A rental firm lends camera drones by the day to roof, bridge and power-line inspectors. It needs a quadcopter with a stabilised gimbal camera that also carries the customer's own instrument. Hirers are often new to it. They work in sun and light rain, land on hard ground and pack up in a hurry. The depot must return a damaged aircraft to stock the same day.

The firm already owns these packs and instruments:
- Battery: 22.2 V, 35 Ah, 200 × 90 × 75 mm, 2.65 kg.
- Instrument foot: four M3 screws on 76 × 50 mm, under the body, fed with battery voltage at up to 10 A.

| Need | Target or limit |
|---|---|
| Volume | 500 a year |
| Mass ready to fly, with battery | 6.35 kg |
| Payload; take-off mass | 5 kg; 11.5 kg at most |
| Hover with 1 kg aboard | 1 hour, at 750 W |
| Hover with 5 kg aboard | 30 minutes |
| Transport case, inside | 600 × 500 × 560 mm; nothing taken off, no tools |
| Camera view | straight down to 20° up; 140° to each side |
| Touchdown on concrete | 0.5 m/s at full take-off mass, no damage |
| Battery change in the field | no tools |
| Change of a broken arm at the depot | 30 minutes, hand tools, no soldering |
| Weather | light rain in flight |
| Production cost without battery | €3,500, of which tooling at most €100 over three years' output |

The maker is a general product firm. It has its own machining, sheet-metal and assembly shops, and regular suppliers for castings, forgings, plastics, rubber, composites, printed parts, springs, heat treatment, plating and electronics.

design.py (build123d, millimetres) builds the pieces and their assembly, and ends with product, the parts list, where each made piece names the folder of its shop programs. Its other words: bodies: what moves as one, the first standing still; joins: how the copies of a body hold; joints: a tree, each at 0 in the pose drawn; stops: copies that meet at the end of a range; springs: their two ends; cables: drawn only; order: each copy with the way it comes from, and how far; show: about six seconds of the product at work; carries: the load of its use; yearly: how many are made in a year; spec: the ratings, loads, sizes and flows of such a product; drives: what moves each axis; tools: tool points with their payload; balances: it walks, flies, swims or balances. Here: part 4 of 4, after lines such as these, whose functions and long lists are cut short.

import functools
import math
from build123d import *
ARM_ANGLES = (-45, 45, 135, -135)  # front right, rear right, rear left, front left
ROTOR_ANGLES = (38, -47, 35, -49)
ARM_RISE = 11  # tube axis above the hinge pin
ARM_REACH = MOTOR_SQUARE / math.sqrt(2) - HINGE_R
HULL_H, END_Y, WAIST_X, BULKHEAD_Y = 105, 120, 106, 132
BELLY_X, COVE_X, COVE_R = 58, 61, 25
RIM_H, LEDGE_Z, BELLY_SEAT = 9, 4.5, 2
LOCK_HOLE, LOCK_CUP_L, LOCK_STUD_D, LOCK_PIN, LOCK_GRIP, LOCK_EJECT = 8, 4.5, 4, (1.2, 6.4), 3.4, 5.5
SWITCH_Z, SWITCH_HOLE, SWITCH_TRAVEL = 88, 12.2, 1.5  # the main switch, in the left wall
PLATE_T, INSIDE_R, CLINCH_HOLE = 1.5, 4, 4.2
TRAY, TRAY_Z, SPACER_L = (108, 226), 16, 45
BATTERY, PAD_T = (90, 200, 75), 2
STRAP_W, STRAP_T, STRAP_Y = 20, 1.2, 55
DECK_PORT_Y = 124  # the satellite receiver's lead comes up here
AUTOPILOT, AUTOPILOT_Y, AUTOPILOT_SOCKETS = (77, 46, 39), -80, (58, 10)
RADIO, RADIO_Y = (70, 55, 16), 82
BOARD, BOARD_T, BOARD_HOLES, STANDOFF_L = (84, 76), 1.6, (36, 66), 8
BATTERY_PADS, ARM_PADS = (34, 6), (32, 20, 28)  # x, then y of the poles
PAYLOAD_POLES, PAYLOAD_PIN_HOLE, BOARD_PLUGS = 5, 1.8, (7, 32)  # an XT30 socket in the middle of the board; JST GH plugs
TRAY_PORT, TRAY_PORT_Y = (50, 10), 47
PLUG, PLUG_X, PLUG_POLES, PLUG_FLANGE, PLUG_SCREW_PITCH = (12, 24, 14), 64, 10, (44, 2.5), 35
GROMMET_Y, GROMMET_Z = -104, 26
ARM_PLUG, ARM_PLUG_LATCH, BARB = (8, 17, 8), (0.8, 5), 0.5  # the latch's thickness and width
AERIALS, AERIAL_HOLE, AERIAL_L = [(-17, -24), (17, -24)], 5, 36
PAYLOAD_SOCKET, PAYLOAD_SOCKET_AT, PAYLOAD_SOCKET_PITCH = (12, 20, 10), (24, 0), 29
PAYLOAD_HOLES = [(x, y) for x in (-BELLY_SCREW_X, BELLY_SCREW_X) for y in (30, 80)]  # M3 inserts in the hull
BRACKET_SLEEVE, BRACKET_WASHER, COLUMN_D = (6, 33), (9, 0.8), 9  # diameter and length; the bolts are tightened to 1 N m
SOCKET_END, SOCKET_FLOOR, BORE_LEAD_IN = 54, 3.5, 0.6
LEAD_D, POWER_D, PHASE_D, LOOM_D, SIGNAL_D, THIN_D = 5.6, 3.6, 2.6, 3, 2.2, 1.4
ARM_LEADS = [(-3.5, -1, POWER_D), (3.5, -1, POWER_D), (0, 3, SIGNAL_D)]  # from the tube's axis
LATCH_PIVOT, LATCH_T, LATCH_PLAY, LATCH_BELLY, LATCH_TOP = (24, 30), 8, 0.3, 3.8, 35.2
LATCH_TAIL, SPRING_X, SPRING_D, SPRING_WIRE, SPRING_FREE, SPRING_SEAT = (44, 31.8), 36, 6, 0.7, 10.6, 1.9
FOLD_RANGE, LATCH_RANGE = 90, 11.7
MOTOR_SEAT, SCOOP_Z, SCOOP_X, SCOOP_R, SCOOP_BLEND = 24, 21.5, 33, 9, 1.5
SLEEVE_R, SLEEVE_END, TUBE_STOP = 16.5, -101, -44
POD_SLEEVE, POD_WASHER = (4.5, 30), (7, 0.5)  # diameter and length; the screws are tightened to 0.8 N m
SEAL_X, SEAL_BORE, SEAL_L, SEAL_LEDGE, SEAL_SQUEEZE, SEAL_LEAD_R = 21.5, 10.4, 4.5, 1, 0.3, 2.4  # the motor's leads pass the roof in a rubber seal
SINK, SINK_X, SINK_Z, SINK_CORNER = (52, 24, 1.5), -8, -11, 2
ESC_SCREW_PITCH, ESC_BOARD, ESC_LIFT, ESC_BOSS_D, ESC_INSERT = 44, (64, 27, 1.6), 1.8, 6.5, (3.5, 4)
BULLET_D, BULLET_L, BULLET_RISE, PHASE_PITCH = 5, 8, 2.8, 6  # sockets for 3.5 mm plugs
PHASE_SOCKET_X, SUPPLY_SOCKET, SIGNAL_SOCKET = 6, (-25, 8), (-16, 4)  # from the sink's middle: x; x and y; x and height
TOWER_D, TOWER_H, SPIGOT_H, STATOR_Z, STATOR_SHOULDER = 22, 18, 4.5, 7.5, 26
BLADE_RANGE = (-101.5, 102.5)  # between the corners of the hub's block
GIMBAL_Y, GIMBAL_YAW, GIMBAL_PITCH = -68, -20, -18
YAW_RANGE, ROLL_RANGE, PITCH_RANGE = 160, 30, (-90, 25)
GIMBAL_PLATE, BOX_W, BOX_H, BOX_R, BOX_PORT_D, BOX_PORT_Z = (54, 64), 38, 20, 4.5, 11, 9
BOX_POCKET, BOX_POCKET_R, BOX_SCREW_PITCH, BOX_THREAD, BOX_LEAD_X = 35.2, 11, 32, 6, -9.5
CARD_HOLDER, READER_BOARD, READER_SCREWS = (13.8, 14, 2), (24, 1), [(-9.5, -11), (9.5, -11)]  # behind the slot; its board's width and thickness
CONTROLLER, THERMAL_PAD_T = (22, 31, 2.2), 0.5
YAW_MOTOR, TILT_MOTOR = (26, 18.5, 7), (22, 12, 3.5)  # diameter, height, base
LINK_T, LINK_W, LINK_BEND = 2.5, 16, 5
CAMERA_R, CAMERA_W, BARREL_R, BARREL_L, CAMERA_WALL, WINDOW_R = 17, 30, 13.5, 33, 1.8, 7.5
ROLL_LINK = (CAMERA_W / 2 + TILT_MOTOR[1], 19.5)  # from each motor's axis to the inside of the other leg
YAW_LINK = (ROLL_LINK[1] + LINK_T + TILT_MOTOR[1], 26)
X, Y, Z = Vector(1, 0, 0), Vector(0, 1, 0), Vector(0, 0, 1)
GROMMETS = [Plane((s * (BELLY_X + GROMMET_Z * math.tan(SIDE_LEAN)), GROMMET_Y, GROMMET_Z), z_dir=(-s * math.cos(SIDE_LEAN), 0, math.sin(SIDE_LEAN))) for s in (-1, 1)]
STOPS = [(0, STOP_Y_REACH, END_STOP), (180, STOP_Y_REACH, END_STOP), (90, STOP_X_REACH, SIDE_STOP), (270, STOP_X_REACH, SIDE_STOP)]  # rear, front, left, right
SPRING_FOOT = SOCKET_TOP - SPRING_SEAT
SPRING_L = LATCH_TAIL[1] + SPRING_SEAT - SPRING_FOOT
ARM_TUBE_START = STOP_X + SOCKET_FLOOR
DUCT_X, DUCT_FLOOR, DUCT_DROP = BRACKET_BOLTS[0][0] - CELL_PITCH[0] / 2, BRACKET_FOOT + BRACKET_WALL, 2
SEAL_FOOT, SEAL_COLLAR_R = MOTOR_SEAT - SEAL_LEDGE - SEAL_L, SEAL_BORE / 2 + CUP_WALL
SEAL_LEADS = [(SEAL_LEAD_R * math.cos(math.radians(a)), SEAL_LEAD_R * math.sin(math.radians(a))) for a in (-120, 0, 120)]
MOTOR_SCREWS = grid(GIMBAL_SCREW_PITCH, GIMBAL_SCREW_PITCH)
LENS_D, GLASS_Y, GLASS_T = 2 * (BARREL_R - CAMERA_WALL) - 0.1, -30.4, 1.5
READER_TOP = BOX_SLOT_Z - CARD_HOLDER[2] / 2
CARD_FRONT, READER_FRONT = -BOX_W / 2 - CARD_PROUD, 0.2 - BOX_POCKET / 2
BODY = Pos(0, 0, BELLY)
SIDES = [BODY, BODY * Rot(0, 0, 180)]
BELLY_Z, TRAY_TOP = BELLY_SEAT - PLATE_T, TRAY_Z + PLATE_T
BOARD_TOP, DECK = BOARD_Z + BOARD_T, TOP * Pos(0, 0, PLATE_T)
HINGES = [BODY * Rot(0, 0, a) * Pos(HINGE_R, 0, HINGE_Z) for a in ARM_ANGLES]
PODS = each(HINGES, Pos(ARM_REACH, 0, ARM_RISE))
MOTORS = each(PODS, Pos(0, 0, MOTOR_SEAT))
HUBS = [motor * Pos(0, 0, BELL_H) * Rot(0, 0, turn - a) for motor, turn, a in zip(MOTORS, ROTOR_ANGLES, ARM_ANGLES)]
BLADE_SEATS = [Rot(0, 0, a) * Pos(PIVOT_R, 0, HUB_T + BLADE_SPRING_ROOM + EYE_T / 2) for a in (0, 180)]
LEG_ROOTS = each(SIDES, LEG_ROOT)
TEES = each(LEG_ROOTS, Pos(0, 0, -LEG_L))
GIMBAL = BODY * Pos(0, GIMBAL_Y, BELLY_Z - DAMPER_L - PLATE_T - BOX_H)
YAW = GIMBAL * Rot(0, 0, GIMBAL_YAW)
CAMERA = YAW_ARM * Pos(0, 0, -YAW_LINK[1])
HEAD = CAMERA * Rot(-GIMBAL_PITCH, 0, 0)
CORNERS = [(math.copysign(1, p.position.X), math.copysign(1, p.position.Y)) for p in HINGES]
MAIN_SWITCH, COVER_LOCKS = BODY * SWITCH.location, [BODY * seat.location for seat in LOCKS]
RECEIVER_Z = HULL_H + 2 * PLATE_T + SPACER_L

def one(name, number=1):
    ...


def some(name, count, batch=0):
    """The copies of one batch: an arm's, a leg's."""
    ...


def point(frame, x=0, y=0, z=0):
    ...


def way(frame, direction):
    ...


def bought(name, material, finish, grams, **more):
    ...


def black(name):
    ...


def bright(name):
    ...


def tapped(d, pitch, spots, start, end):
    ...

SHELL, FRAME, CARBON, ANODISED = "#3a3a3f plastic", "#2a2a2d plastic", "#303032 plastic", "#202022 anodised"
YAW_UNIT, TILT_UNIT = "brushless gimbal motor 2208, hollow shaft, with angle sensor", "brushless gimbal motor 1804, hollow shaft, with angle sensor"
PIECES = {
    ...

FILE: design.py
    "Yaw stator": bought(YAW_UNIT, "aluminium and copper", ANODISED, 11, threads=tapped(2, 0.4, MOTOR_SCREWS, 0, 3.5)),
    "Yaw rotor": bought(YAW_UNIT, "aluminium and steel", ANODISED, 9, threads=tapped(2, 0.4, MOTOR_SCREWS, YAW_MOTOR[1], YAW_MOTOR[1] - 3.5)),
    "Tilt stator": bought(TILT_UNIT, "aluminium and copper", ANODISED, 6, threads=tapped(2, 0.4, MOTOR_SCREWS, 0, 3.5)),
    "Tilt rotor": bought(TILT_UNIT, "aluminium and steel", ANODISED, 5, threads=tapped(2, 0.4, MOTOR_SCREWS, TILT_MOTOR[1], TILT_MOTOR[1] - 3.5)),
    "Camera module": bought("camera module 4K, 1/1.7 inch, with lens and inertial sensor, 5 V 1 W", "plastic and glass", "black plastic", 14),
    "Lens window": bought("coated glass window 23.3 x 1.5", "glass", "#7a2030 plastic", 1.6),  # clear glass whose coating shines red
    "Standoff": bought("brass pillar M3 x 8, tapped through", "brass", "brass", 1.3, threads=tapped(3, 0.5, [(0, 0)], 0, STANDOFF_L / 2) + tapped(3, 0.5, [(0, 0)], STANDOFF_L, STANDOFF_L / 2)),
    **{name: bought(f"aluminium hexagon pillar M3 x {SPACER_L}, male and female", "aluminium", "aluminium", 3.1,
                    threads=[{"male": True, "d": 3, "pitch": 0.5, "from": [0, 0, 0], "to": [0, 0, -6]}, *tapped(3, 0.5, [(0, 0)], SPACER_L, SPACER_L - 8)]) for name in ("Spacer", "Receiver pillar")},
    "Bracket sleeve": bought(f"aluminium round spacer M3 x {BRACKET_SLEEVE[1]}, plain, outside {BRACKET_SLEEVE[0]}", "aluminium", "aluminium", 1.8),
    "Pod sleeve": bought(f"aluminium round spacer M3 x {POD_SLEEVE[1]}, plain, outside {POD_SLEEVE[0]}", "aluminium", "aluminium", 0.64),
    "Pod washer": black("ISO7089 M3"),
    "Bracket washer": bought("large or penny washer ISO7093 M3, 9 x 0.8, zinc steel", "mild steel", "zinc steel", 0.35),
    "Controller insert": {"bought": "INSERT M2.5x4"},
    **{name: {"bought": "INSERT M3x6"} for name in ("End insert", "Belly insert", "Payload insert", "Tray insert")},
    **{name: {"bought": "INSERT M3x4"} for name in ("Clamp insert", "Leg insert")},
    **{name: {"bought": "INSERT M3x3"} for name in ("Pod key insert", "Root key insert")},
    **{name: {"bought": "CLINCH M3"} for name in ("Bracket nut", "Socket nut", "Flange nut")},
    # Every screw in a metal thread without a nylon-insert nut is set with medium thread locker.
    "End cover screw": bright("ISO7380 M3x25"),
    "Receiver screw": bright("ISO7380 M3x8"),
    "Flange screw": bright("ISO7380 M3x6"),
    "Belly screw": bright("ISO7380 M3x8"),
    "Hinge screw": bright("ISO7380 M4x8"),
    "Pod key screw": bright("ISO7380 M3x6"),
    "Root key screw": bright("ISO7380 M3x6"),
    "Blade screw": bright("ISO7380 M4x6"),
    "Sleeve screw": black("TAPPING 2.9x13"),
    "Box screw": black("ISO7045 M2x6"),
    "Camera screw": black("TAPPING 2.2x9.5"),
    "Gimbal screw": black("ISO7045 M2x5"),
    "Reader screw": black("ISO7045 M2x5"),
    "Controller screw": black("ISO4762 M2.5x8"),
    "Board screw": black("ISO4762 M3x5"),
    "Socket screw": black("ISO4762 M3x6"),
    "Payload socket screw": black("ISO4762 M3x6"),
    "Clamp screw": black("ISO4762 M3x10"),
    "Leg clamp screw": black("ISO4762 M3x10"),
    "Tee screw": black("ISO4762 M3x12"),
    "Hub screw": black("ISO4762 M3x20"),
    "Pod screw": black("ISO4762 M3x35"),
    "Skid bolt": black("ISO4762 M3x30"),
    "Bracket bolt": black("ISO4762 M3x40"),
    "Leg bolt": black("ISO4762 M3x40"),
    "Deck screw": black("ISO4762 M3x6"),
    "Leg socket screw": black("ISO4762 M4x14"),
    "Leg nut": black("ISO10511 M3"),
    "Skid nut": black("ISO10511 M3"),
    "Tee nut": black("ISO10511 M3"),
}
ARMS = ("front right", "rear right", "rear left", "front left")
BLADES = [some("Anticlockwise blade" if k % 2 else "Clockwise blade", 2, k // 2) for k in range(4)]
GIMBAL_SCREWS = [some("Gimbal screw", 4, k) for k in range(6)]
ROLL_STATOR, PITCH_STATOR, ROLL_ROTOR, PITCH_ROTOR = *some("Tilt stator", 2), *some("Tilt rotor", 2)


def of(k, **counts):
    """The copies that belong to one arm or leg."""
    return [copy for name, count in counts.items() for copy in some(name.replace("_", " "), count, k)]


def arm_bodies(k):
    return {
        f"{ARMS[k]} arm": of(k, Arm_socket=1, Clamp_insert=2, Clamp_screw=2, Latch_pin=1, Latch_spring=1, Arm_tube=1, Lead_grip=1, Pod_upper_shell=1, Pod_lower_shell=1, Lamp_lens=1, Heat_sink=1,
                             Speed_controller=1, Controller_screw=2, Controller_insert=2, Phase_seal=1, Pod_sleeve=4, Pod_washer=4, Pod_screw=4, Sleeve_screw=4, Pod_key_insert=1, Pod_key_screw=1,
                             Root_key_insert=1, Root_key_screw=1, Motor_base=1, Stator=1, Bearing_outer_ring=2),
        f"{ARMS[k]} latch": of(k, Latch=1),
        f"{ARMS[k]} rotor": of(k, Bearing_inner_ring=2, Wave_washer=1, Motor_bell=1, Magnet_ring=1, Motor_shaft=1, Shaft_shim=1, Shaft_circlip=1, Hub=1, Hub_cap=1, Hub_screw=4,
                               Blade_pin=2, Blade_screw=2, Blade_washer=2, Friction_washer=2),
        **{f"{ARMS[k]} blade {n + 1}": [blade, of(k, Blade_bush=2)[n]] for n, blade in enumerate(BLADES[k])},
    }


def hinge(name, on, moves, frame, axis, limits=None, **more):
    return {"name": name, "type": "hinge", "on": on, "moves": moves, "at": point(frame), "axis": way(frame, axis), **({"range": list(limits)} if limits else {}), **more}


def arm_joints(k):
    arm, latch, rotor = (f"{ARMS[k]} {link}" for link in ("arm", "latch", "rotor"))
    blade_range = BLADE_RANGE if k % 2 else (-BLADE_RANGE[1], -BLADE_RANGE[0])
    return [
        hinge(f"{ARMS[k]} fold", "frame", arm, HINGES[k], Y, (0, FOLD_RANGE), after={latch: LATCH_RANGE}, holds_by=of(k, Latch=1, Catch_pin=1)),
        hinge(latch, arm, latch, HINGES[k] * Pos(LATCH_PIVOT[0], 0, LATCH_PIVOT[1]), Y, (0, LATCH_RANGE)),
        hinge(rotor, arm, rotor, MOTORS[k], Z),
        *(hinge(f"{ARMS[k]} blade {n + 1}", rotor, f"{ARMS[k]} blade {n + 1}", HUBS[k] * seat, Z, blade_range, holds_by=[of(k, Friction_washer=2)[n], BLADES[k][n]])
          for n, seat in enumerate(BLADE_SEATS)),
    ]


def arm_stops(k):
    fold, latch = f"{ARMS[k]} fold", f"{ARMS[k]} latch"
    return [*({"joint": fold, "at": angle, "between": of(k, Arm_socket=1, Hinge_bracket=1)} for angle in (0, FOLD_RANGE)),
            {"joint": latch, "at": 0, "between": of(k, Latch=1, Catch_pin=1)}, {"joint": latch, "at": LATCH_RANGE, "between": of(k, Latch=1, Arm_socket=1)}]


def joined(how, host, *copies):
    return [[copy, host, how] for copy in copies]


def arm_joins(k):
    socket, tube, base, bell, shaft, lower = of(k, Arm_socket=1, Arm_tube=1, Motor_base=1, Motor_bell=1, Motor_shaft=1, Pod_lower_shell=1)
    return [
        *joined("press", socket, *of(k, Latch_pin=1)), *joined("press", *of(k, Hinge_bracket=1, Catch_pin=1, Hinge_pin=1, Bracket_sleeve=4)),
        *joined("press", socket, *of(k, Clamp_insert=2, Root_key_insert=1)), *joined("press", lower, *of(k, Pod_key_insert=1, Controller_insert=2)),  # heat-set
        *joined("solder", "Power board-1", *of(k, Arm_receptacle=1)), *joined("snap", *of(k, Arm_receptacle=1, Arm_plug=1)),
        *joined("press", tube, *of(k, Lead_grip=1)), *joined("clamp", tube, *of(k, Arm_socket=1, Pod_upper_shell=1, Pod_lower_shell=1)),
        *joined("glue", *of(k, Pod_upper_shell=1, Lamp_lens=1)), *joined("press", *of(k, Pod_upper_shell=1, Phase_seal=1)),
        *([bush, blade, "press"] for bush, blade in zip(of(k, Blade_bush=2), BLADES[k])),
        *joined("glue", base, *of(k, Stator=1)), *joined("press", base, *of(k, Bearing_outer_ring=2)),
        *joined("glue", bell, *of(k, Magnet_ring=1)), *joined("press", shaft, bell),
        *joined("press", shaft, of(k, Bearing_inner_ring=2)[1]),  # a close sliding fit: its balls hold the ring up against the wave washer
    ]


def leg_joins(k):
    socket, leg, skid = of(k, Leg_socket=1, Leg_tube=1, Skid_tube=1)
    return [*joined("press", socket, *of(k, Leg_insert=1)),  # heat-set
            *joined("clamp", leg, socket, *of(k, Tee_half=2)), *joined("press", skid, *of(k, Skid_buffer=2))]


# ---------------------------------------------------------------- order of assembly

def put(copies, frame=None, direction=Z, travel=20, **more):
    step = {"put": [copies] if isinstance(copies, str) else copies, **more}
    return {**step, "from": way(frame, direction), "travel": travel} if frame else step


def group(name, steps, *placing):
    return [{"group": name, "steps": steps}, put(f"@{name}", *placing)]


def bracket_steps(k):
    return [put(of(k, Hinge_bracket=1)), put(of(k, Bracket_sleeve=4), HINGES[k], -Z, 35)]


def arm_steps(k):
    """The leads are threaded through socket and tube and plugged into the controller; the motor's pass the upper shell's roof and are plugged in before the pod is closed."""
    at, name = HINGES[k], ARMS[k]
    inner, outer = of(k, Bearing_inner_ring=2), of(k, Bearing_outer_ring=2)
    bell = [put(of(k, Motor_bell=1)), put(of(k, Magnet_ring=1), at, -Z), put(of(k, Motor_shaft=1), at, Z, 45), put(of(k, Wave_washer=1), at, -Z, 30)]
    motor = [put(of(k, Motor_base=1)), put([outer[0], inner[0]], at, -Z), put([outer[1], inner[1]], at), put(of(k, Stator=1), at),
             *group(f"{name} bell", bell, at, Z, 35), put(of(k, Shaft_shim=1), at, -Z), put(of(k, Shaft_circlip=1), at, -Z)]
    upper = [put(of(k, Pod_upper_shell=1)), put(of(k, Lamp_lens=1), at, -Z, 30), *group(f"{name} motor", motor, at, Z, 30), put(of(k, Phase_seal=1), at, -Z, 30)]
    socket = [put(of(k, Arm_socket=1)), put(of(k, Clamp_insert=2), at, Y), put(of(k, Root_key_insert=1), at), put(of(k, Latch_spring=1), at), put(of(k, Latch=1), at), put(of(k, Latch_pin=1), at, Y)]
    return [
        put(of(k, Pod_lower_shell=1)), put(of(k, Pod_key_insert=1), at, -Z), put(of(k, Controller_insert=2), at),
        put(of(k, Heat_sink=1), at, Z, 25), put(of(k, Speed_controller=1), at), put(of(k, Controller_screw=2), at),
        put(of(k, Arm_tube=1), at, Z, 30), put(of(k, Pod_key_screw=1), at, -Z), *group(f"{name} pod top", upper, at, Z, 40), put(of(k, Sleeve_screw=4), at, -Z, 25),
        put(of(k, Pod_sleeve=4), at, -Z, 45), put(of(k, Pod_washer=4), at, -Z), put(of(k, Pod_screw=4), at, -Z, 45),
        put(of(k, Lead_grip=1), at, -X), *group(f"{name} socket", socket, at, -X, 50), put(of(k, Root_key_screw=1), at), put(of(k, Clamp_screw=2), at, -Y),
    ]


def hinge_steps(k):
    """The arm goes into its bracket, which is bolted down by now, with its plugs ahead of it through the open duct; the hinge pin is drawn in by its thread. The foam follows from the hatch."""
    at = HINGES[k]
    return [*group(f"{ARMS[k]} arm", arm_steps(k), at, X, 40), put(of(k, Hinge_pin=1), at, Y, 45), put(one("Hinge screw", 2 * k + 1), at, -Y), put(one("Hinge screw", 2 * k + 2), at, Y),
            put(of(k, Catch_pin=1), at, Y, 45), put(of(k, Duct_foam=1), path=[way(at, -X * 85), way(at, Z * 40)])]


def propeller_steps(k):
    at = HUBS[k]
    blades = [step for blade, bush in zip(BLADES[k], of(k, Blade_bush=2)) for step in group(f"{blade} with its bush", [put(blade), put(bush, at)], at)]
    return [put(of(k, Hub=1)), put(of(k, Friction_washer=2), at), *blades, put(of(k, Blade_washer=2), at), put(of(k, Hub_cap=1), at),
            put(of(k, Blade_pin=2), at, Z, 25), put(of(k, Blade_screw=2), at, -Z)]


def leg_steps(k):
    at, halves, buffers = TEES[k], of(k, Tee_half=2), of(k, Skid_buffer=2)
    return [put(halves[1]), put(of(k, Skid_tube=1), at, X, 25), put(of(k, Leg_tube=1), at, X, 25), put(halves[0], at, X, 25), put(of(k, Tee_screw=4, Skid_bolt=2), at, X, 40), put(of(k, Tee_nut=4, Skid_nut=2), at, -X),
            put(buffers[0], at, -Y, 45), put(buffers[1], at, Y, 45)]


CAMERA_HEAD = [
    put(PITCH_STATOR), put(PITCH_ROTOR, CAMERA, -X), put("Camera shell-1", CAMERA, -X), put(GIMBAL_SCREWS[5], CAMERA, -X), put("Camera module-1", CAMERA, -X, 25),
    put("Lens window-1", CAMERA, -X, 25), put("Camera cover-1", CAMERA, -X), put(some("Camera screw", 2), CAMERA, -X, 25),
]
ROLL_GROUP = [
    put([ROLL_STATOR]), put(ROLL_ROTOR, CAMERA, -Y), put("Roll arm-1", CAMERA, -Y), put("Cable bush-3", CAMERA, -Y), put("Cable bush-4", CAMERA, X), put(GIMBAL_SCREWS[3], CAMERA, -Y),
    *group("camera", CAMERA_HEAD, CAMERA, -Y, 50), put(GIMBAL_SCREWS[4], CAMERA, X),
]
BOX_STEPS = [put("Gimbal box-1"), put(some("Cable bush", 2, 2), BODY, -Z), put("Port bush-1", BODY, -X), put("Port bush-2", BODY, X)]
GIMBAL_STEPS = [
    put("Yaw stator-1"), put("Yaw rotor-1", BODY, -Z), *group("gimbal box", BOX_STEPS, BODY), put(GIMBAL_SCREWS[0], BODY, Z, 25),
    put("Card reader-1", BODY, Z, 25), put(some("Reader screw", 2), BODY, Z, 25), put("Memory card-1", BODY, -Y), put("Yaw arm-1", BODY, -Z), put(GIMBAL_SCREWS[1], BODY, -Z),
    put("Cable bush-1", BODY, -Z), put("Cable bush-2", CAMERA, Y),
    *group("camera and roll arm", ROLL_GROUP, CAMERA, -Y, 60), put(GIMBAL_SCREWS[2], CAMERA, Y),
    *group("gimbal lid", [put("Gimbal plate-1"), put("Thermal pad-1", BODY, -Z), put("Gimbal controller-1", BODY, -Z)], BODY), put(some("Box screw", 4), BODY),
]
BELLY_STEPS = [
    put("Belly plate-1"), put(some("Aerial", 2), BODY, -Z), put("Payload socket-1", BODY, -Z), put(some("Payload socket screw", 2), BODY), put(some("Damper", 4), BODY, -Z),
    *group("gimbal", GIMBAL_STEPS, BODY, -Z),
]
TRAY_STEPS = [
    put("Avionics tray-1"), put(some("Standoff", 4), BODY), put(some("Board screw", 4), BODY, -Z),
    *group("power board", [put("Power board-1"), put(some("Arm receptacle", 4), BODY)], BODY), put(some("Board screw", 4, 1), BODY), put(["Autopilot-1", "Air radio-1"], BODY),
]
TOP_STEPS = [put("Top cover-1"), *(put(one("Lock receptacle", k + 1), lock, -Z, 10) for k, lock in enumerate(COVER_LOCKS)), put("Dome-1", BODY)]
DECK_STEPS = [put("Upper deck-1"), put(some("Bracket nut", 16), BODY), put(of(0, Socket_nut=2, Flange_nut=8), BODY, -Z), put("Deck bush-1", BODY)]
CRADLE_STEPS = [put("Battery deck-1"), put(some("Battery pad", 2), BODY, Z, 50), *(put(one("Stop pad", k + 1), Rot(0, 0, stop[0]), -Y, 10) for k, stop in enumerate(STOPS))]
STUDS_OPEN = {one("Lock stud", k + 1): way(lock, Z * LOCK_EJECT) for k, lock in enumerate(COVER_LOCKS)}
ORDER = [
    put("Hull-1"), put(of(0, Belly_insert=6, Payload_insert=4), BODY, -Z), put(some("Tray insert", 4), BODY), *(put(one("Grommet", k + 1), BODY, -seat.z_dir, 10) for k, seat in enumerate(GROMMETS)),
    *(step for k, (side, root) in enumerate(zip(SIDES, LEG_ROOTS)) for step in (
        put(of(k, End_insert=2), side, -Y), put(of(k, Backing_plate=1), side, Z, 50),
        *group(f"leg socket {k + 1}", [put(of(k, Leg_socket=1)), put(of(k, Leg_insert=1), root, Y)], root, -Z, 80), put(of(k, Leg_socket_screw=4), root, -Z))),
    put(["Main switch-1", "Switch button-1"], MAIN_SWITCH, Z, 30), put("Switch nut-1", MAIN_SWITCH, -Z, 25),
    *(put(of(k, Lock_cup=1, Lock_stud=1), lock) for k, lock in enumerate(COVER_LOCKS)),
    *group("avionics", TRAY_STEPS, BODY, Z, 100), put(some("Spacer", 4), BODY, Z, 100),
    *(step for k in range(4) for step in group(f"{ARMS[k]} bracket", bracket_steps(k), BODY, Z, 45)),
    *group("upper deck", DECK_STEPS, BODY), put(some("Bracket washer", 16), BODY, -Z, 30), put(some("Bracket bolt", 16), BODY, -Z, 45),
    put("Battery socket-1", path=[[-2 * PLUG[0], 0, 0], [0, 0, 2 * PLUG[2]]]), put(some("Socket screw", 2), BODY),
    *(step for k in range(4) for step in hinge_steps(k)), put(some("Arm plug", 4), BODY, Z, 90),
    *(step for k, side in enumerate(SIDES) for step in (put(of(k, End_cover=1), side, -Y, 30), put(of(k, End_cover_screw=2), side, -Y, 45))),
    *group("belly", BELLY_STEPS, BODY, -Z), put(some("Belly screw", 6), BODY, -Z),
    *(step for k, root in enumerate(LEG_ROOTS) for step in (
        *group(f"leg {k + 1}", leg_steps(k), root, -Z, 50), put(of(k, Leg_bolt=1), root, Y, 45), put(of(k, Leg_nut=1), root, -Y), put(of(k, Leg_clamp_screw=1), root, -Y))),
    # Up to here every socket in the hull lies open under the hatch; taking out the battery deck opens it again.
    *group("battery deck", CRADLE_STEPS, BODY, Z, 60), put(some("Flange screw", 6), BODY), put(some("Receiver pillar", 2), BODY), put(some("Deck screw", 4), BODY, Z, 90),
    *(put(of(k, Edge_guard=2), side, -X, 10) for k, side in enumerate(SIDES)), put("Satellite receiver-1", BODY), put(some("Receiver screw", 2), BODY),
    # These steps are all that a change of battery takes; none needs a tool.
    put("Battery-1", BODY, Z, 110), put(some("Battery strap", 2), in_place="threaded"), put("Battery plug-1", BODY),
    {"group": "top", "steps": TOP_STEPS}, put("@top", BODY, Z, 80, aside=STUDS_OPEN),
    *(step for k in range(4) for step in (*group(f"{ARMS[k]} propeller", propeller_steps(k), BODY), put(of(k, Hub_screw=4), BODY, Z, 25))),
]


# ---------------------------------------------------------------- cables

def run(body, frame, *spots):
    return [(body, (frame * Pos(spot)).position) for spot in spots]


def cable(d, colour, *runs):
    """A cable through points; at each one it runs along the circle through its neighbours."""
    stations = [station for part in runs for station in part]
    legs = [(b[1] - a[1]) / (b[1] - a[1]).length ** 2 for a, b in zip(stations, stations[1:])]
    ways = [(before + after).normalized() for before, after in zip([legs[0], *legs], [*legs, legs[-1]])]
    return {"d": d, "finish": f"{colour} rubber", "through": [[body, [round(v, 2) for v in at], [round(v, 3) for v in ahead]] for (body, at), ahead in zip(stations, ways)]}


def in_hull(*spots):
    return run("frame", BODY, *spots)


def autopilot_socket(side, number):
    x, y = side * AUTOPILOT_SOCKETS[0] / 2, AUTOPILOT_Y + (number - 1.5) * AUTOPILOT_SOCKETS[1]
    return [(x, y, TRAY_TOP + 13), (x, y, TRAY_TOP + 19)]


ESC_TOP = SINK_Z + SINK[2] + ESC_LIFT + ESC_BOARD[2]
BULLET_Z = ESC_TOP + BULLET_RISE


def arm_cables(k):
    arm, at, pod, (sx, sy) = f"{ARMS[k]} arm", HINGES[k], PODS[k], CORNERS[k]
    hand = sx * sy

    def corner(*spots):
        return in_hull(*((sx * x, sy * y, z) for x, y, z in spots))

    def outward(lead, *end):
        """Through the foam, over the hinge pin and down the tube. Folding draws 15 from the arch under the upper deck."""
        y, z = hand * lead[0], ARM_RISE + lead[1]
        return (run("frame", at, *((x, y, z - DUCT_DROP) for x in (-54, DUCT_X - 12, DUCT_X, DUCT_X + 12, -4)))
                + run(arm, at, *((x, y, z) for x in (ARM_TUBE_START, ARM_TUBE_START + 12, SOCKET_END, ARM_REACH / 2, ARM_REACH + SLEEVE_END)))
                + run(arm, pod, (TUBE_STOP - 24, y, lead[1]), (TUBE_STOP - 12, y, lead[1]), *((x, hand * v, h) for x, v, h in end)))

    def supply(lead, pole, *arch):
        """Out of the plug's side, and up through the battery deck's bay."""
        x, z, side, socket_x = ARM_PADS[0] + ARM_PLUG[0] / 2, BOARD_TOP + 1.6 * ARM_PLUG[2], math.copysign(SUPPLY_SOCKET[1], lead[0]), SINK_X + SUPPLY_SOCKET[0]
        bend = [(x + 3 + 12.5 * math.sin(math.radians(a)), pole, z + 12.5 - 12.5 * math.cos(math.radians(a))) for a in (0, 30, 60, 85)]
        return corner((x, pole, z), *bend, *arch), outward(lead, (-45, 0.65 * side, -2), (socket_x - 3, 0.97 * side, BULLET_Z), (socket_x + 2, side, BULLET_Z))

    def phase(n):
        """The loop under the shaft's cup lets the upper shell be lifted 30 with the leads plugged in."""
        y, socket_x, radius, (u, v) = n * PHASE_PITCH, SINK_X + PHASE_SOCKET_X, 3.1 * PHASE_D, SEAL_LEADS[n + 1]
        loop = [(socket_x - 8 - radius * math.sin(math.radians(a)), y, BULLET_Z + radius - radius * math.cos(math.radians(a))) for a in range(0, 181, 45)]
        rise = [(SEAL_X + u - radius + radius * math.sin(math.radians(a)), v + (y - v) * (1 - a / 90) ** 2 / 3, SEAL_FOOT - radius * math.cos(math.radians(a))) for a in range(0, 91, 30)]
        return run(arm, pod, (socket_x + 2, y, BULLET_Z), (socket_x - 3, y, BULLET_Z), *loop, (socket_x - 3, y, loop[-1][2] - 0.5), (5, (3 * y + v) / 4, rise[0][2] + 0.4), *rise,
                   *((SEAL_X + u, v, z) for z in (SEAL_FOOT + 2, MOTOR_SEAT, MOTOR_SEAT + STATOR_Z - 2)))

    socket, signal_x = autopilot_socket(sx, 2 + (sy < 0)), SINK_X + SIGNAL_SOCKET[0]
    socket_x, socket_y, _ = socket[0]
    signal = in_hull(*socket, (socket_x + sx * (1 - 2 * sy), socket_y + 8, 46 + sy * 2))
    over_board = corner((27, -42, 56), (24, -10, 55), (28, 7, 52), (37, 13, 51)) if sy > 0 else corner((31, 42, 50), (29.5, 25, 52), (31, 17, 51), (38, 13, 50.5))
    inner, outer = ("red", "black")[::int(hand)]
    return [
        cable(POWER_D, inner, *supply(ARM_LEADS[0], ARM_PADS[1], (53, 20, 64), (58, 20, 78), (65, 23, 92), (69.5, 34, 100.5), (69.5, 48, 98), (70.5, 61, 91.5))),
        cable(POWER_D, outer, *supply(ARM_LEADS[1], ARM_PADS[2], (52.3, 28, 64), (53.5, 27.5, 79), (56.5, 30, 93), (60.5, 41, 101), (61.5, 54, 98), (64, 66, 91.5))),
        cable(SIGNAL_D, "grey", signal, over_board, corner((46, 12.5, 55), (53, 12.5, 64), (62, 13.5, 77), (72, 18, 90), (76.5, 31, 99), (75, 46, 101), (70.5, 58, 98), (70, 68, 94)),
              outward(ARM_LEADS[2], (-42, 0, 5), (signal_x - 8, 0, 6), (signal_x - 2.3, 0, 3.6), (signal_x - 0.1, 0, ESC_TOP + SIGNAL_SOCKET[1] + 1), (signal_x, 0, ESC_TOP + SIGNAL_SOCKET[1]))),
        *(cable(PHASE_D, "black", phase(n)) for n in (-1, 0, 1)),
    ]


def battery_cables():
    """From the pack to its plug, and from the socket to the board and to the main switch."""
    seat = HULL_H + PLATE_T + PLUG_FLANGE[1]
    foot, plug_y = seat - PLUG[2], PLUG[1] / 2

    def from_pack(d, colour, x, z):
        radius = x - BATTERY[0] / 2
        bend = [(BATTERY[0] / 2 + radius * math.cos(math.radians(a)), STRAP_Y + 5 + radius * math.sin(math.radians(a)), z) for a in (90, 60, 30, 0)]
        return cable(d, colour, in_hull(*bend, (x, STRAP_Y - 10, z), (PLUG_X + (x - PLUG_X - 3) * 0.9, plug_y + 8, z), (PLUG_X + (x - PLUG_X - 3) * 0.9, plug_y, z)))

    cables = [from_pack(SIGNAL_D, "grey", PLUG_X + 3, seat + PLUG[2] - 2)]
    for s, colour in ((-1, "red"), (1, "black")):
        x, y, pole = BATTERY_PADS[0], s * BATTERY_PADS[1], s * PLUG_POLES / 2
        cables += [
            from_pack(LEAD_D, colour, PLUG_X + 3 + 3.3 * s, seat + PLUG[2] / 2 - 1),
            cable(LEAD_D, colour, in_hull((PLUG_X, pole, foot), (PLUG_X - 0.3, pole, foot - 6), (60, y, 74), (51, y, 58), (x + 4, y, 42), (x + 0.3, y, BOARD_TOP + 5), (x, y, BOARD_TOP))),
            cable(THIN_D, "grey", run("frame", MAIN_SWITCH, (2.5 * s, 0, -23), (2.5 * s, 0, -27)),
                  in_hull(*((u, s, z) for u, z in ((-70, 85), (-59, 73), (-49, 61), (-34, 56.5), (0, 57), (34, 56), (50, 61), (61, 76), (PLUG_X, foot - 6), (PLUG_X, foot))))),
        ]
    return cables


def belly_loop(side, offset, *hanging):
    """Out through a grommet, and in a loop round the belly's rim to the gimbal's box."""
    y = GROMMET_Y + offset
    return (in_hull(*((side * x, v, z) for x, v, z in ((BELLY_X - 5, y, GROMMET_Z + 0.5), (BELLY_X + 4, y, GROMMET_Z - 0.5), (BELLY_X + 12, y + 1, GROMMET_Z - 9), *hanging)))
            + run("frame", GIMBAL, (side * (BOX_W / 2 + 3), offset, BOX_PORT_Z - 0.5), (side * (BOX_W / 2 - 3), offset, BOX_PORT_Z + 1), (side * 10.5, offset, BOX_H - 6)))


def avionics_cables():
    (x, y), top = BOARD_PLUGS, BOARD_TOP + 4
    radio_y, radio_z = RADIO_Y - RADIO[1] / 2, TRAY_TOP + 7
    payload = [(30, 9), (40, 10.5), (TRAY_PORT_Y, 17), (48, 30), (44, 44), (30, 53), (14, 54), (3.5, 49.5), (0, BOARD_TOP + 14)]
    return [
        cable(LOOM_D, "black", in_hull((x, -y, top), (x + 2, -y - 3, 44), (20, -50, 57), (25, -72, 53), *autopilot_socket(1, 1)[::-1])),
        cable(SIGNAL_D, "black", in_hull(*autopilot_socket(1, 0), (24, -104, 48), (8, -118, 58), *((0, -DECK_PORT_Y, z) for z in (80, HULL_H, RECEIVER_Z)))),
        cable(SIGNAL_D, "black", in_hull((x, y, top), (x + 1, y + 1, 37), (x + 6, y + 7, 42), (x + 12, y + 14, 38), (x + 15, y + 18, 31), (x + 16, radio_y, radio_z + 1))),
        cable(SIGNAL_D, "grey", in_hull(*autopilot_socket(-1, 1), (-25, -72, 53), (-20, -20, 52), (-12, 30, 44), (-9, radio_y - 7, radio_z + 4), (-9, radio_y, radio_z))),
        cable(LOOM_D, "black", in_hull((-x, -y, top), (-x - 2, -y - 3, 39), (-22, -47, 43), (-42, -60, 35), (-41.5, -84, 28), (-44, GROMMET_Y + 7, 27)),
              belly_loop(-1, 1.5, (67, -97, -4), (58, -85, -30), (42, -73, -37))),
        cable(SIGNAL_D, "black", in_hull(*autopilot_socket(-1, 0), (-34, -98.5, 44.5), (-41.5, -105, 42.5), (-45.5, GROMMET_Y - 3.5, 33)), belly_loop(-1, -1.7, (66, -101, 0), (50, -86, -16), (34, -74, -27))),
        cable(LOOM_D, "black", in_hull((RADIO[0] / 2, RADIO_Y - 12, radio_z), (44, RADIO_Y - 18, 24), (48, 44, 22), (48, 0, 22), (47, -45, 22), (43, -80, 25), (45, GROMMET_Y + 5, 26)),
              belly_loop(1, 0, (66, -94, 1), (52, -80, -13), (34, -70, -25))),
        *(cable(THIN_D, "grey", in_hull((ax, radio_y, radio_z), (ax, radio_y - 5, radio_z - 2), (ax, TRAY_PORT_Y, TRAY_Z), (ax * 0.8, 36, 9), (ax * 0.8, 10, 7), (ax * 0.9, ay + 12, 11),
                                              (ax, ay + 3, 10.5), (ax, ay, BELLY_SEAT + 3))) for ax, ay in AERIALS),
        *(cable(PHASE_D, colour, in_hull((PAYLOAD_SOCKET_AT[0], 5 * s, BELLY_SEAT + 3), *start, *((s * PAYLOAD_POLES / 2, v, z) for v, z in payload)))
          for s, colour, start in ((-1, "red", [(23, -4.5, 11), (17, -1, 17), (7, 6, 17.5), (0, 17, 13)]), (1, "black", [(23.3, 5.5, 11), (18, 9, 16.5), (10, 15, 15), (4, 23, 11)]))),
    ]


def gimbal_cables():
    """Each is a loom of fine wires: three phases and four sensor wires to a motor, twelve micro-coaxial lines to the camera."""
    under_arm, back, side, underside = YAW_LINK[1], YAW_LINK[0] + LINK_T, ROLL_LINK[0] + LINK_T, BOX_H - THERMAL_PAD_T - CONTROLLER[2]

    def down(angle):
        """Through the yaw motor, three abreast; its length takes up the twist."""
        x, y = (0.85 * f(math.radians(angle)) for f in (math.cos, math.sin))
        return (run("frame", YAW, (3 * x, 3 * y, underside - 1.5), (x, y, 7), (x, y, 2))
                + run("gimbal yaw", CAMERA, (x, y, under_arm + 6), (x, y, under_arm + 2), (1.5 * x, y + 1.5, under_arm - 2), (2.5 * x, y + 6, under_arm - 4.6 + y), (3 * x + 1, 12, under_arm - 5 + y)))

    def round_to_roll(z):
        return (run("gimbal yaw", CAMERA, (11, 26, 19 + 2 * z), (12, back + 1, 13 + 2 * z), (7, back + 8, 3.5 + 2 * z), (1.2, back + 5, 0.3 + z), (0, back, z), (0, back - 4, z))
                + run("gimbal roll", CAMERA, (0, ROLL_LINK[1] + 6, z), (0.2, ROLL_LINK[1] + 2.6, z), (1.7, ROLL_LINK[1] - 0.2, z), (5, 18.1, z), (10, 18, 2 * z), (18, 17.9, 3 * z)))

    return [
        cable(THIN_D, "black", run("frame", GIMBAL, (BOX_LEAD_X, 6, underside - 3), (BOX_LEAD_X, 4, 9), (BOX_LEAD_X, 0.3, 3.5), (BOX_LEAD_X, 0, 0))),
        cable(THIN_D, "black", run("frame", GIMBAL, *((9, READER_FRONT + CARD_HOLDER[1] - 2, z) for z in (READER_TOP, underside - 3)))),
        cable(THIN_D, "black", down(150), run("gimbal yaw", CAMERA, (-1, 25, 21), (0, 31, 16), (0, YAW_LINK[0] - 2, TILT_MOTOR[0] / 2))),
        cable(THIN_D, "black", down(270), round_to_roll(-0.75), run("gimbal roll", CAMERA, (23.5, 15, -1.5), (ROLL_LINK[0] - 2, TILT_MOTOR[0] / 2, -1))),
        cable(THIN_D, "black", down(30), round_to_roll(0.75), run("gimbal roll", CAMERA, (24, 15, 9), (31, 11, 11), (37, 4.5, 4.5), (side + 4.5, 0.5, 0.5), (side, 0, 0), (side - 4, 0, 0)),
              run("gimbal pitch", CAMERA, (CAMERA_W / 2, 0, 0), (9.5, -1, 0))),
    ]


HOVER_TURNS = [(-720, 720)[k % 2] for k in range(4)]
SURVEY = [{"gimbal yaw": yaw, "gimbal roll": roll, "gimbal pitch": pitch} for yaw, roll, pitch in ((0, 0, -45), (110, 20, 15), (-70, -20, -70), (0, 0, 0))]


def stowed(share):
    """Arms down, and each pair of blades laid back along its arm."""
    moves = {}
    for arm, turn, a in zip(ARMS, ROTOR_ANGLES, ARM_ANGLES):
        back = (a - turn) % 360 - 180
        ahead = math.copysign(1, back)
        moves.update({f"{arm} fold": share * FOLD_RANGE, f"{arm} blade 1": share * (back - 5 * ahead), f"{arm} blade 2": share * (back - 175 * ahead)})
    return moves


def latches(angle):
    return {f"{arm} latch": angle for arm in ARMS}


SHOW = [
    *({"move": {**{f"{arm} rotor": turns * (n + 1) for arm, turns in zip(ARMS, HOVER_TURNS)}, **look}, "seconds": 1.1, "steady": True} for n, look in enumerate(SURVEY)),
    {"move": latches(LATCH_RANGE), "seconds": 0.2}, {"move": stowed(1), "seconds": 1.2}, {"move": stowed(0), "seconds": 1}, {"move": latches(0), "seconds": 0.2},
]

product = {
    "name": "Folding inspection quadcopter with gimbal camera",
    "yearly": 500,
    "pieces": PIECES,
    "bodies": {
        "frame": ["Hull-1"],
        "switch button": ["Switch button-1"],
        **{name: copies for k in range(4) for name, copies in arm_bodies(k).items()},
        "gimbal yaw": ["Yaw rotor-1", "Yaw arm-1", ROLL_STATOR, *GIMBAL_SCREWS[1], *GIMBAL_SCREWS[2], *some("Cable bush", 2)],
        "gimbal roll": [ROLL_ROTOR, "Roll arm-1", PITCH_STATOR, *GIMBAL_SCREWS[3], *GIMBAL_SCREWS[4], *some("Cable bush", 2, 1)],
        "gimbal pitch": [PITCH_ROTOR, "Camera shell-1", "Camera cover-1", "Camera module-1", "Lens window-1", *GIMBAL_SCREWS[5], *some("Camera screw", 2)],
    },
    "joins": [
        *joined("press", "Hull-1", *of(0, End_insert=4, Belly_insert=6, Payload_insert=4, Tray_insert=4)),  # heat-set
        *joined("press", "Hull-1", *some("Lock cup", 4)), *joined("press", "Top cover-1", *some("Lock receptacle", 4)), *joined("glue", "Top cover-1", "Dome-1"),
        *joined("glue", "Avionics tray-1", "Autopilot-1", "Air radio-1"),  # adhesive pads that peel off
        *joined("glue", "Thermal pad-1", "Gimbal plate-1", "Gimbal controller-1"),
        *joined("press", "Upper deck-1", *of(0, Bracket_nut=16, Socket_nut=2, Flange_nut=8)), *joined("glue", "Upper deck-1", *of(0, Deck_bush=1, Edge_guard=4)),
        *joined("snap", "Hull-1", *some("Grommet", 2)),
        *joined("tie", "Battery-1", *some("Battery strap", 2)),  # drawn tight and closed by hook and loop
        *joined("press", "Battery socket-1", "Battery plug-1"), *joined("press", "Card reader-1", "Memory card-1"),  # plugged in and held by the contacts' springs
        *joined("glue", "Battery deck-1", *of(0, Battery_pad=2, Stop_pad=4)), *joined("glue", "Camera shell-1", "Camera module-1", "Lens window-1"),
        *joined("glue", "Yaw arm-1", *some("Cable bush", 2)), *joined("glue", "Roll arm-1", *some("Cable bush", 2, 1)),
        *joined("glue", "Gimbal box-1", *some("Cable bush", 2, 2), *some("Port bush", 2)),
        *(join for k in range(4) for join in arm_joins(k)), *(join for k in range(2) for join in leg_joins(k)),
    ],
    "joints": [
        *(joint for k in range(4) for joint in arm_joints(k)),
        {"name": "main switch", "type": "slide", "on": "frame", "moves": "switch button", "at": point(MAIN_SWITCH), "axis": way(MAIN_SWITCH, -Z), "range": [0, SWITCH_TRAVEL]},
        hinge("gimbal yaw", "frame", "gimbal yaw", GIMBAL, Z, (-YAW_RANGE - GIMBAL_YAW, YAW_RANGE - GIMBAL_YAW)),
        hinge("gimbal roll", "gimbal yaw", "gimbal roll", CAMERA, Y, (-ROLL_RANGE, ROLL_RANGE)),
        hinge("gimbal pitch", "gimbal roll", "gimbal pitch", CAMERA, -X, [limit - GIMBAL_PITCH for limit in PITCH_RANGE]),
    ],
    "stops": [stop for k in range(4) for stop in arm_stops(k)],

    "springs": [{"copy": one("Latch spring", k + 1), "from": [f"{ARMS[k]} arm", point(HINGES[k], SPRING_X, 0, SPRING_FOOT)],
                 "to": [f"{ARMS[k]} latch", point(HINGES[k], SPRING_X, 0, SPRING_FOOT + SPRING_L)]} for k in range(4)],
    "drives": [
        *({"joint": f"{ARMS[k]} rotor", "by": of(k, Stator=1, Magnet_ring=1), "rated": 1.1, "peak": 2, "speed": 4600 * 6} for k in range(4)),
        {"joint": "gimbal yaw", "by": ["Yaw stator-1", "Yaw rotor-1"], "rated": 0.03, "peak": 0.05, "speed": 180},
        {"joint": "gimbal roll", "by": [ROLL_STATOR, ROLL_ROTOR], "rated": 0.02, "peak": 0.03, "speed": 180},
        {"joint": "gimbal pitch", "by": [PITCH_STATOR, PITCH_ROTOR], "rated": 0.02, "peak": 0.03, "speed": 180},
    ],
    "tools": [{"on": "Hull-1", "at": point(BODY, 0, sum(y for _, y in PAYLOAD_HOLES) / 4, BELLY_Z), "payload_kg": 5}, {"on": "Lens window-1", "at": point(HEAD, 0, GLASS_Y), "payload_kg": 0}],
    "balances": True,
    # Battery rail: 6 cells, 22.2 V (25.2 full), 29 A in hover, 61 A with full payload, 160 A at full thrust, 220 A while the rotors speed up;
    #   8 AWG through the anti-spark plug to the power board.
    #   Main switch: the momentary button in the left wall reaches the pack's push-button input through two of the plug's signal pins. A press of 2 s turns the pack's
    #   own protection switch on or off, and the pack holds that state itself. The loop is open in flight, so a broken wire or pin changes nothing, and the pack
    #   ignores the input while more than 5 A flows, so a short doesn't either. Off, the whole aircraft is dead; the cover goes on and off in that state.
    #   Rotors: each motor's speed controller (55 A peak) on two 12 AWG leads, from a latched plug on the board to two bullet sockets; three phase leads with bullet plugs; no brake, no encoder.
    #   Fused branches on the board: payload socket 10 A, through an XT30 plug; air radio and gimbal controller 1 A each, which draw 0.4 and 0.25 A.
    # 5 V rail: the board's step-down converter, 2 A, to the current amplifier and to the autopilot, in one loom with the voltage and current signals.
    #   From the autopilot: throttle and lamp signal to each speed controller, CAN and supply up through the upper deck to the satellite receiver,
    #   serial lines to the air radio and the gimbal. These leads have latching JST GH plugs at both ends.
    #   From the air radio: a coaxial lead to each aerial, Ethernet to the gimbal. In flight the pilot's stop switch disarms the motors through radio and autopilot.
    #   From the gimbal controller: a loom to each motor (phases and angle sensor) and one to the camera, through the hollow shafts; a flat lead to the card reader.
    "cables": [*battery_cables(), *(lead for k in range(4) for lead in arm_cables(k)), *avionics_cables(), *gimbal_cables()],
    "order": ORDER,
    "show": SHOW,
    "carries": [{"on": some("Payload insert", 4), "newtons": 49}],
    "spec": {"grams": 6350, "size": [None, None, 500], "volts": 22.2, "watts": 750, "run_hours": 1,  # hovering with 1 kg aboard
             "loads": [{"on": "Hub-1", "newtons": 55, "way": [0, 0, 1]}]},  # a rotor's greatest thrust
}
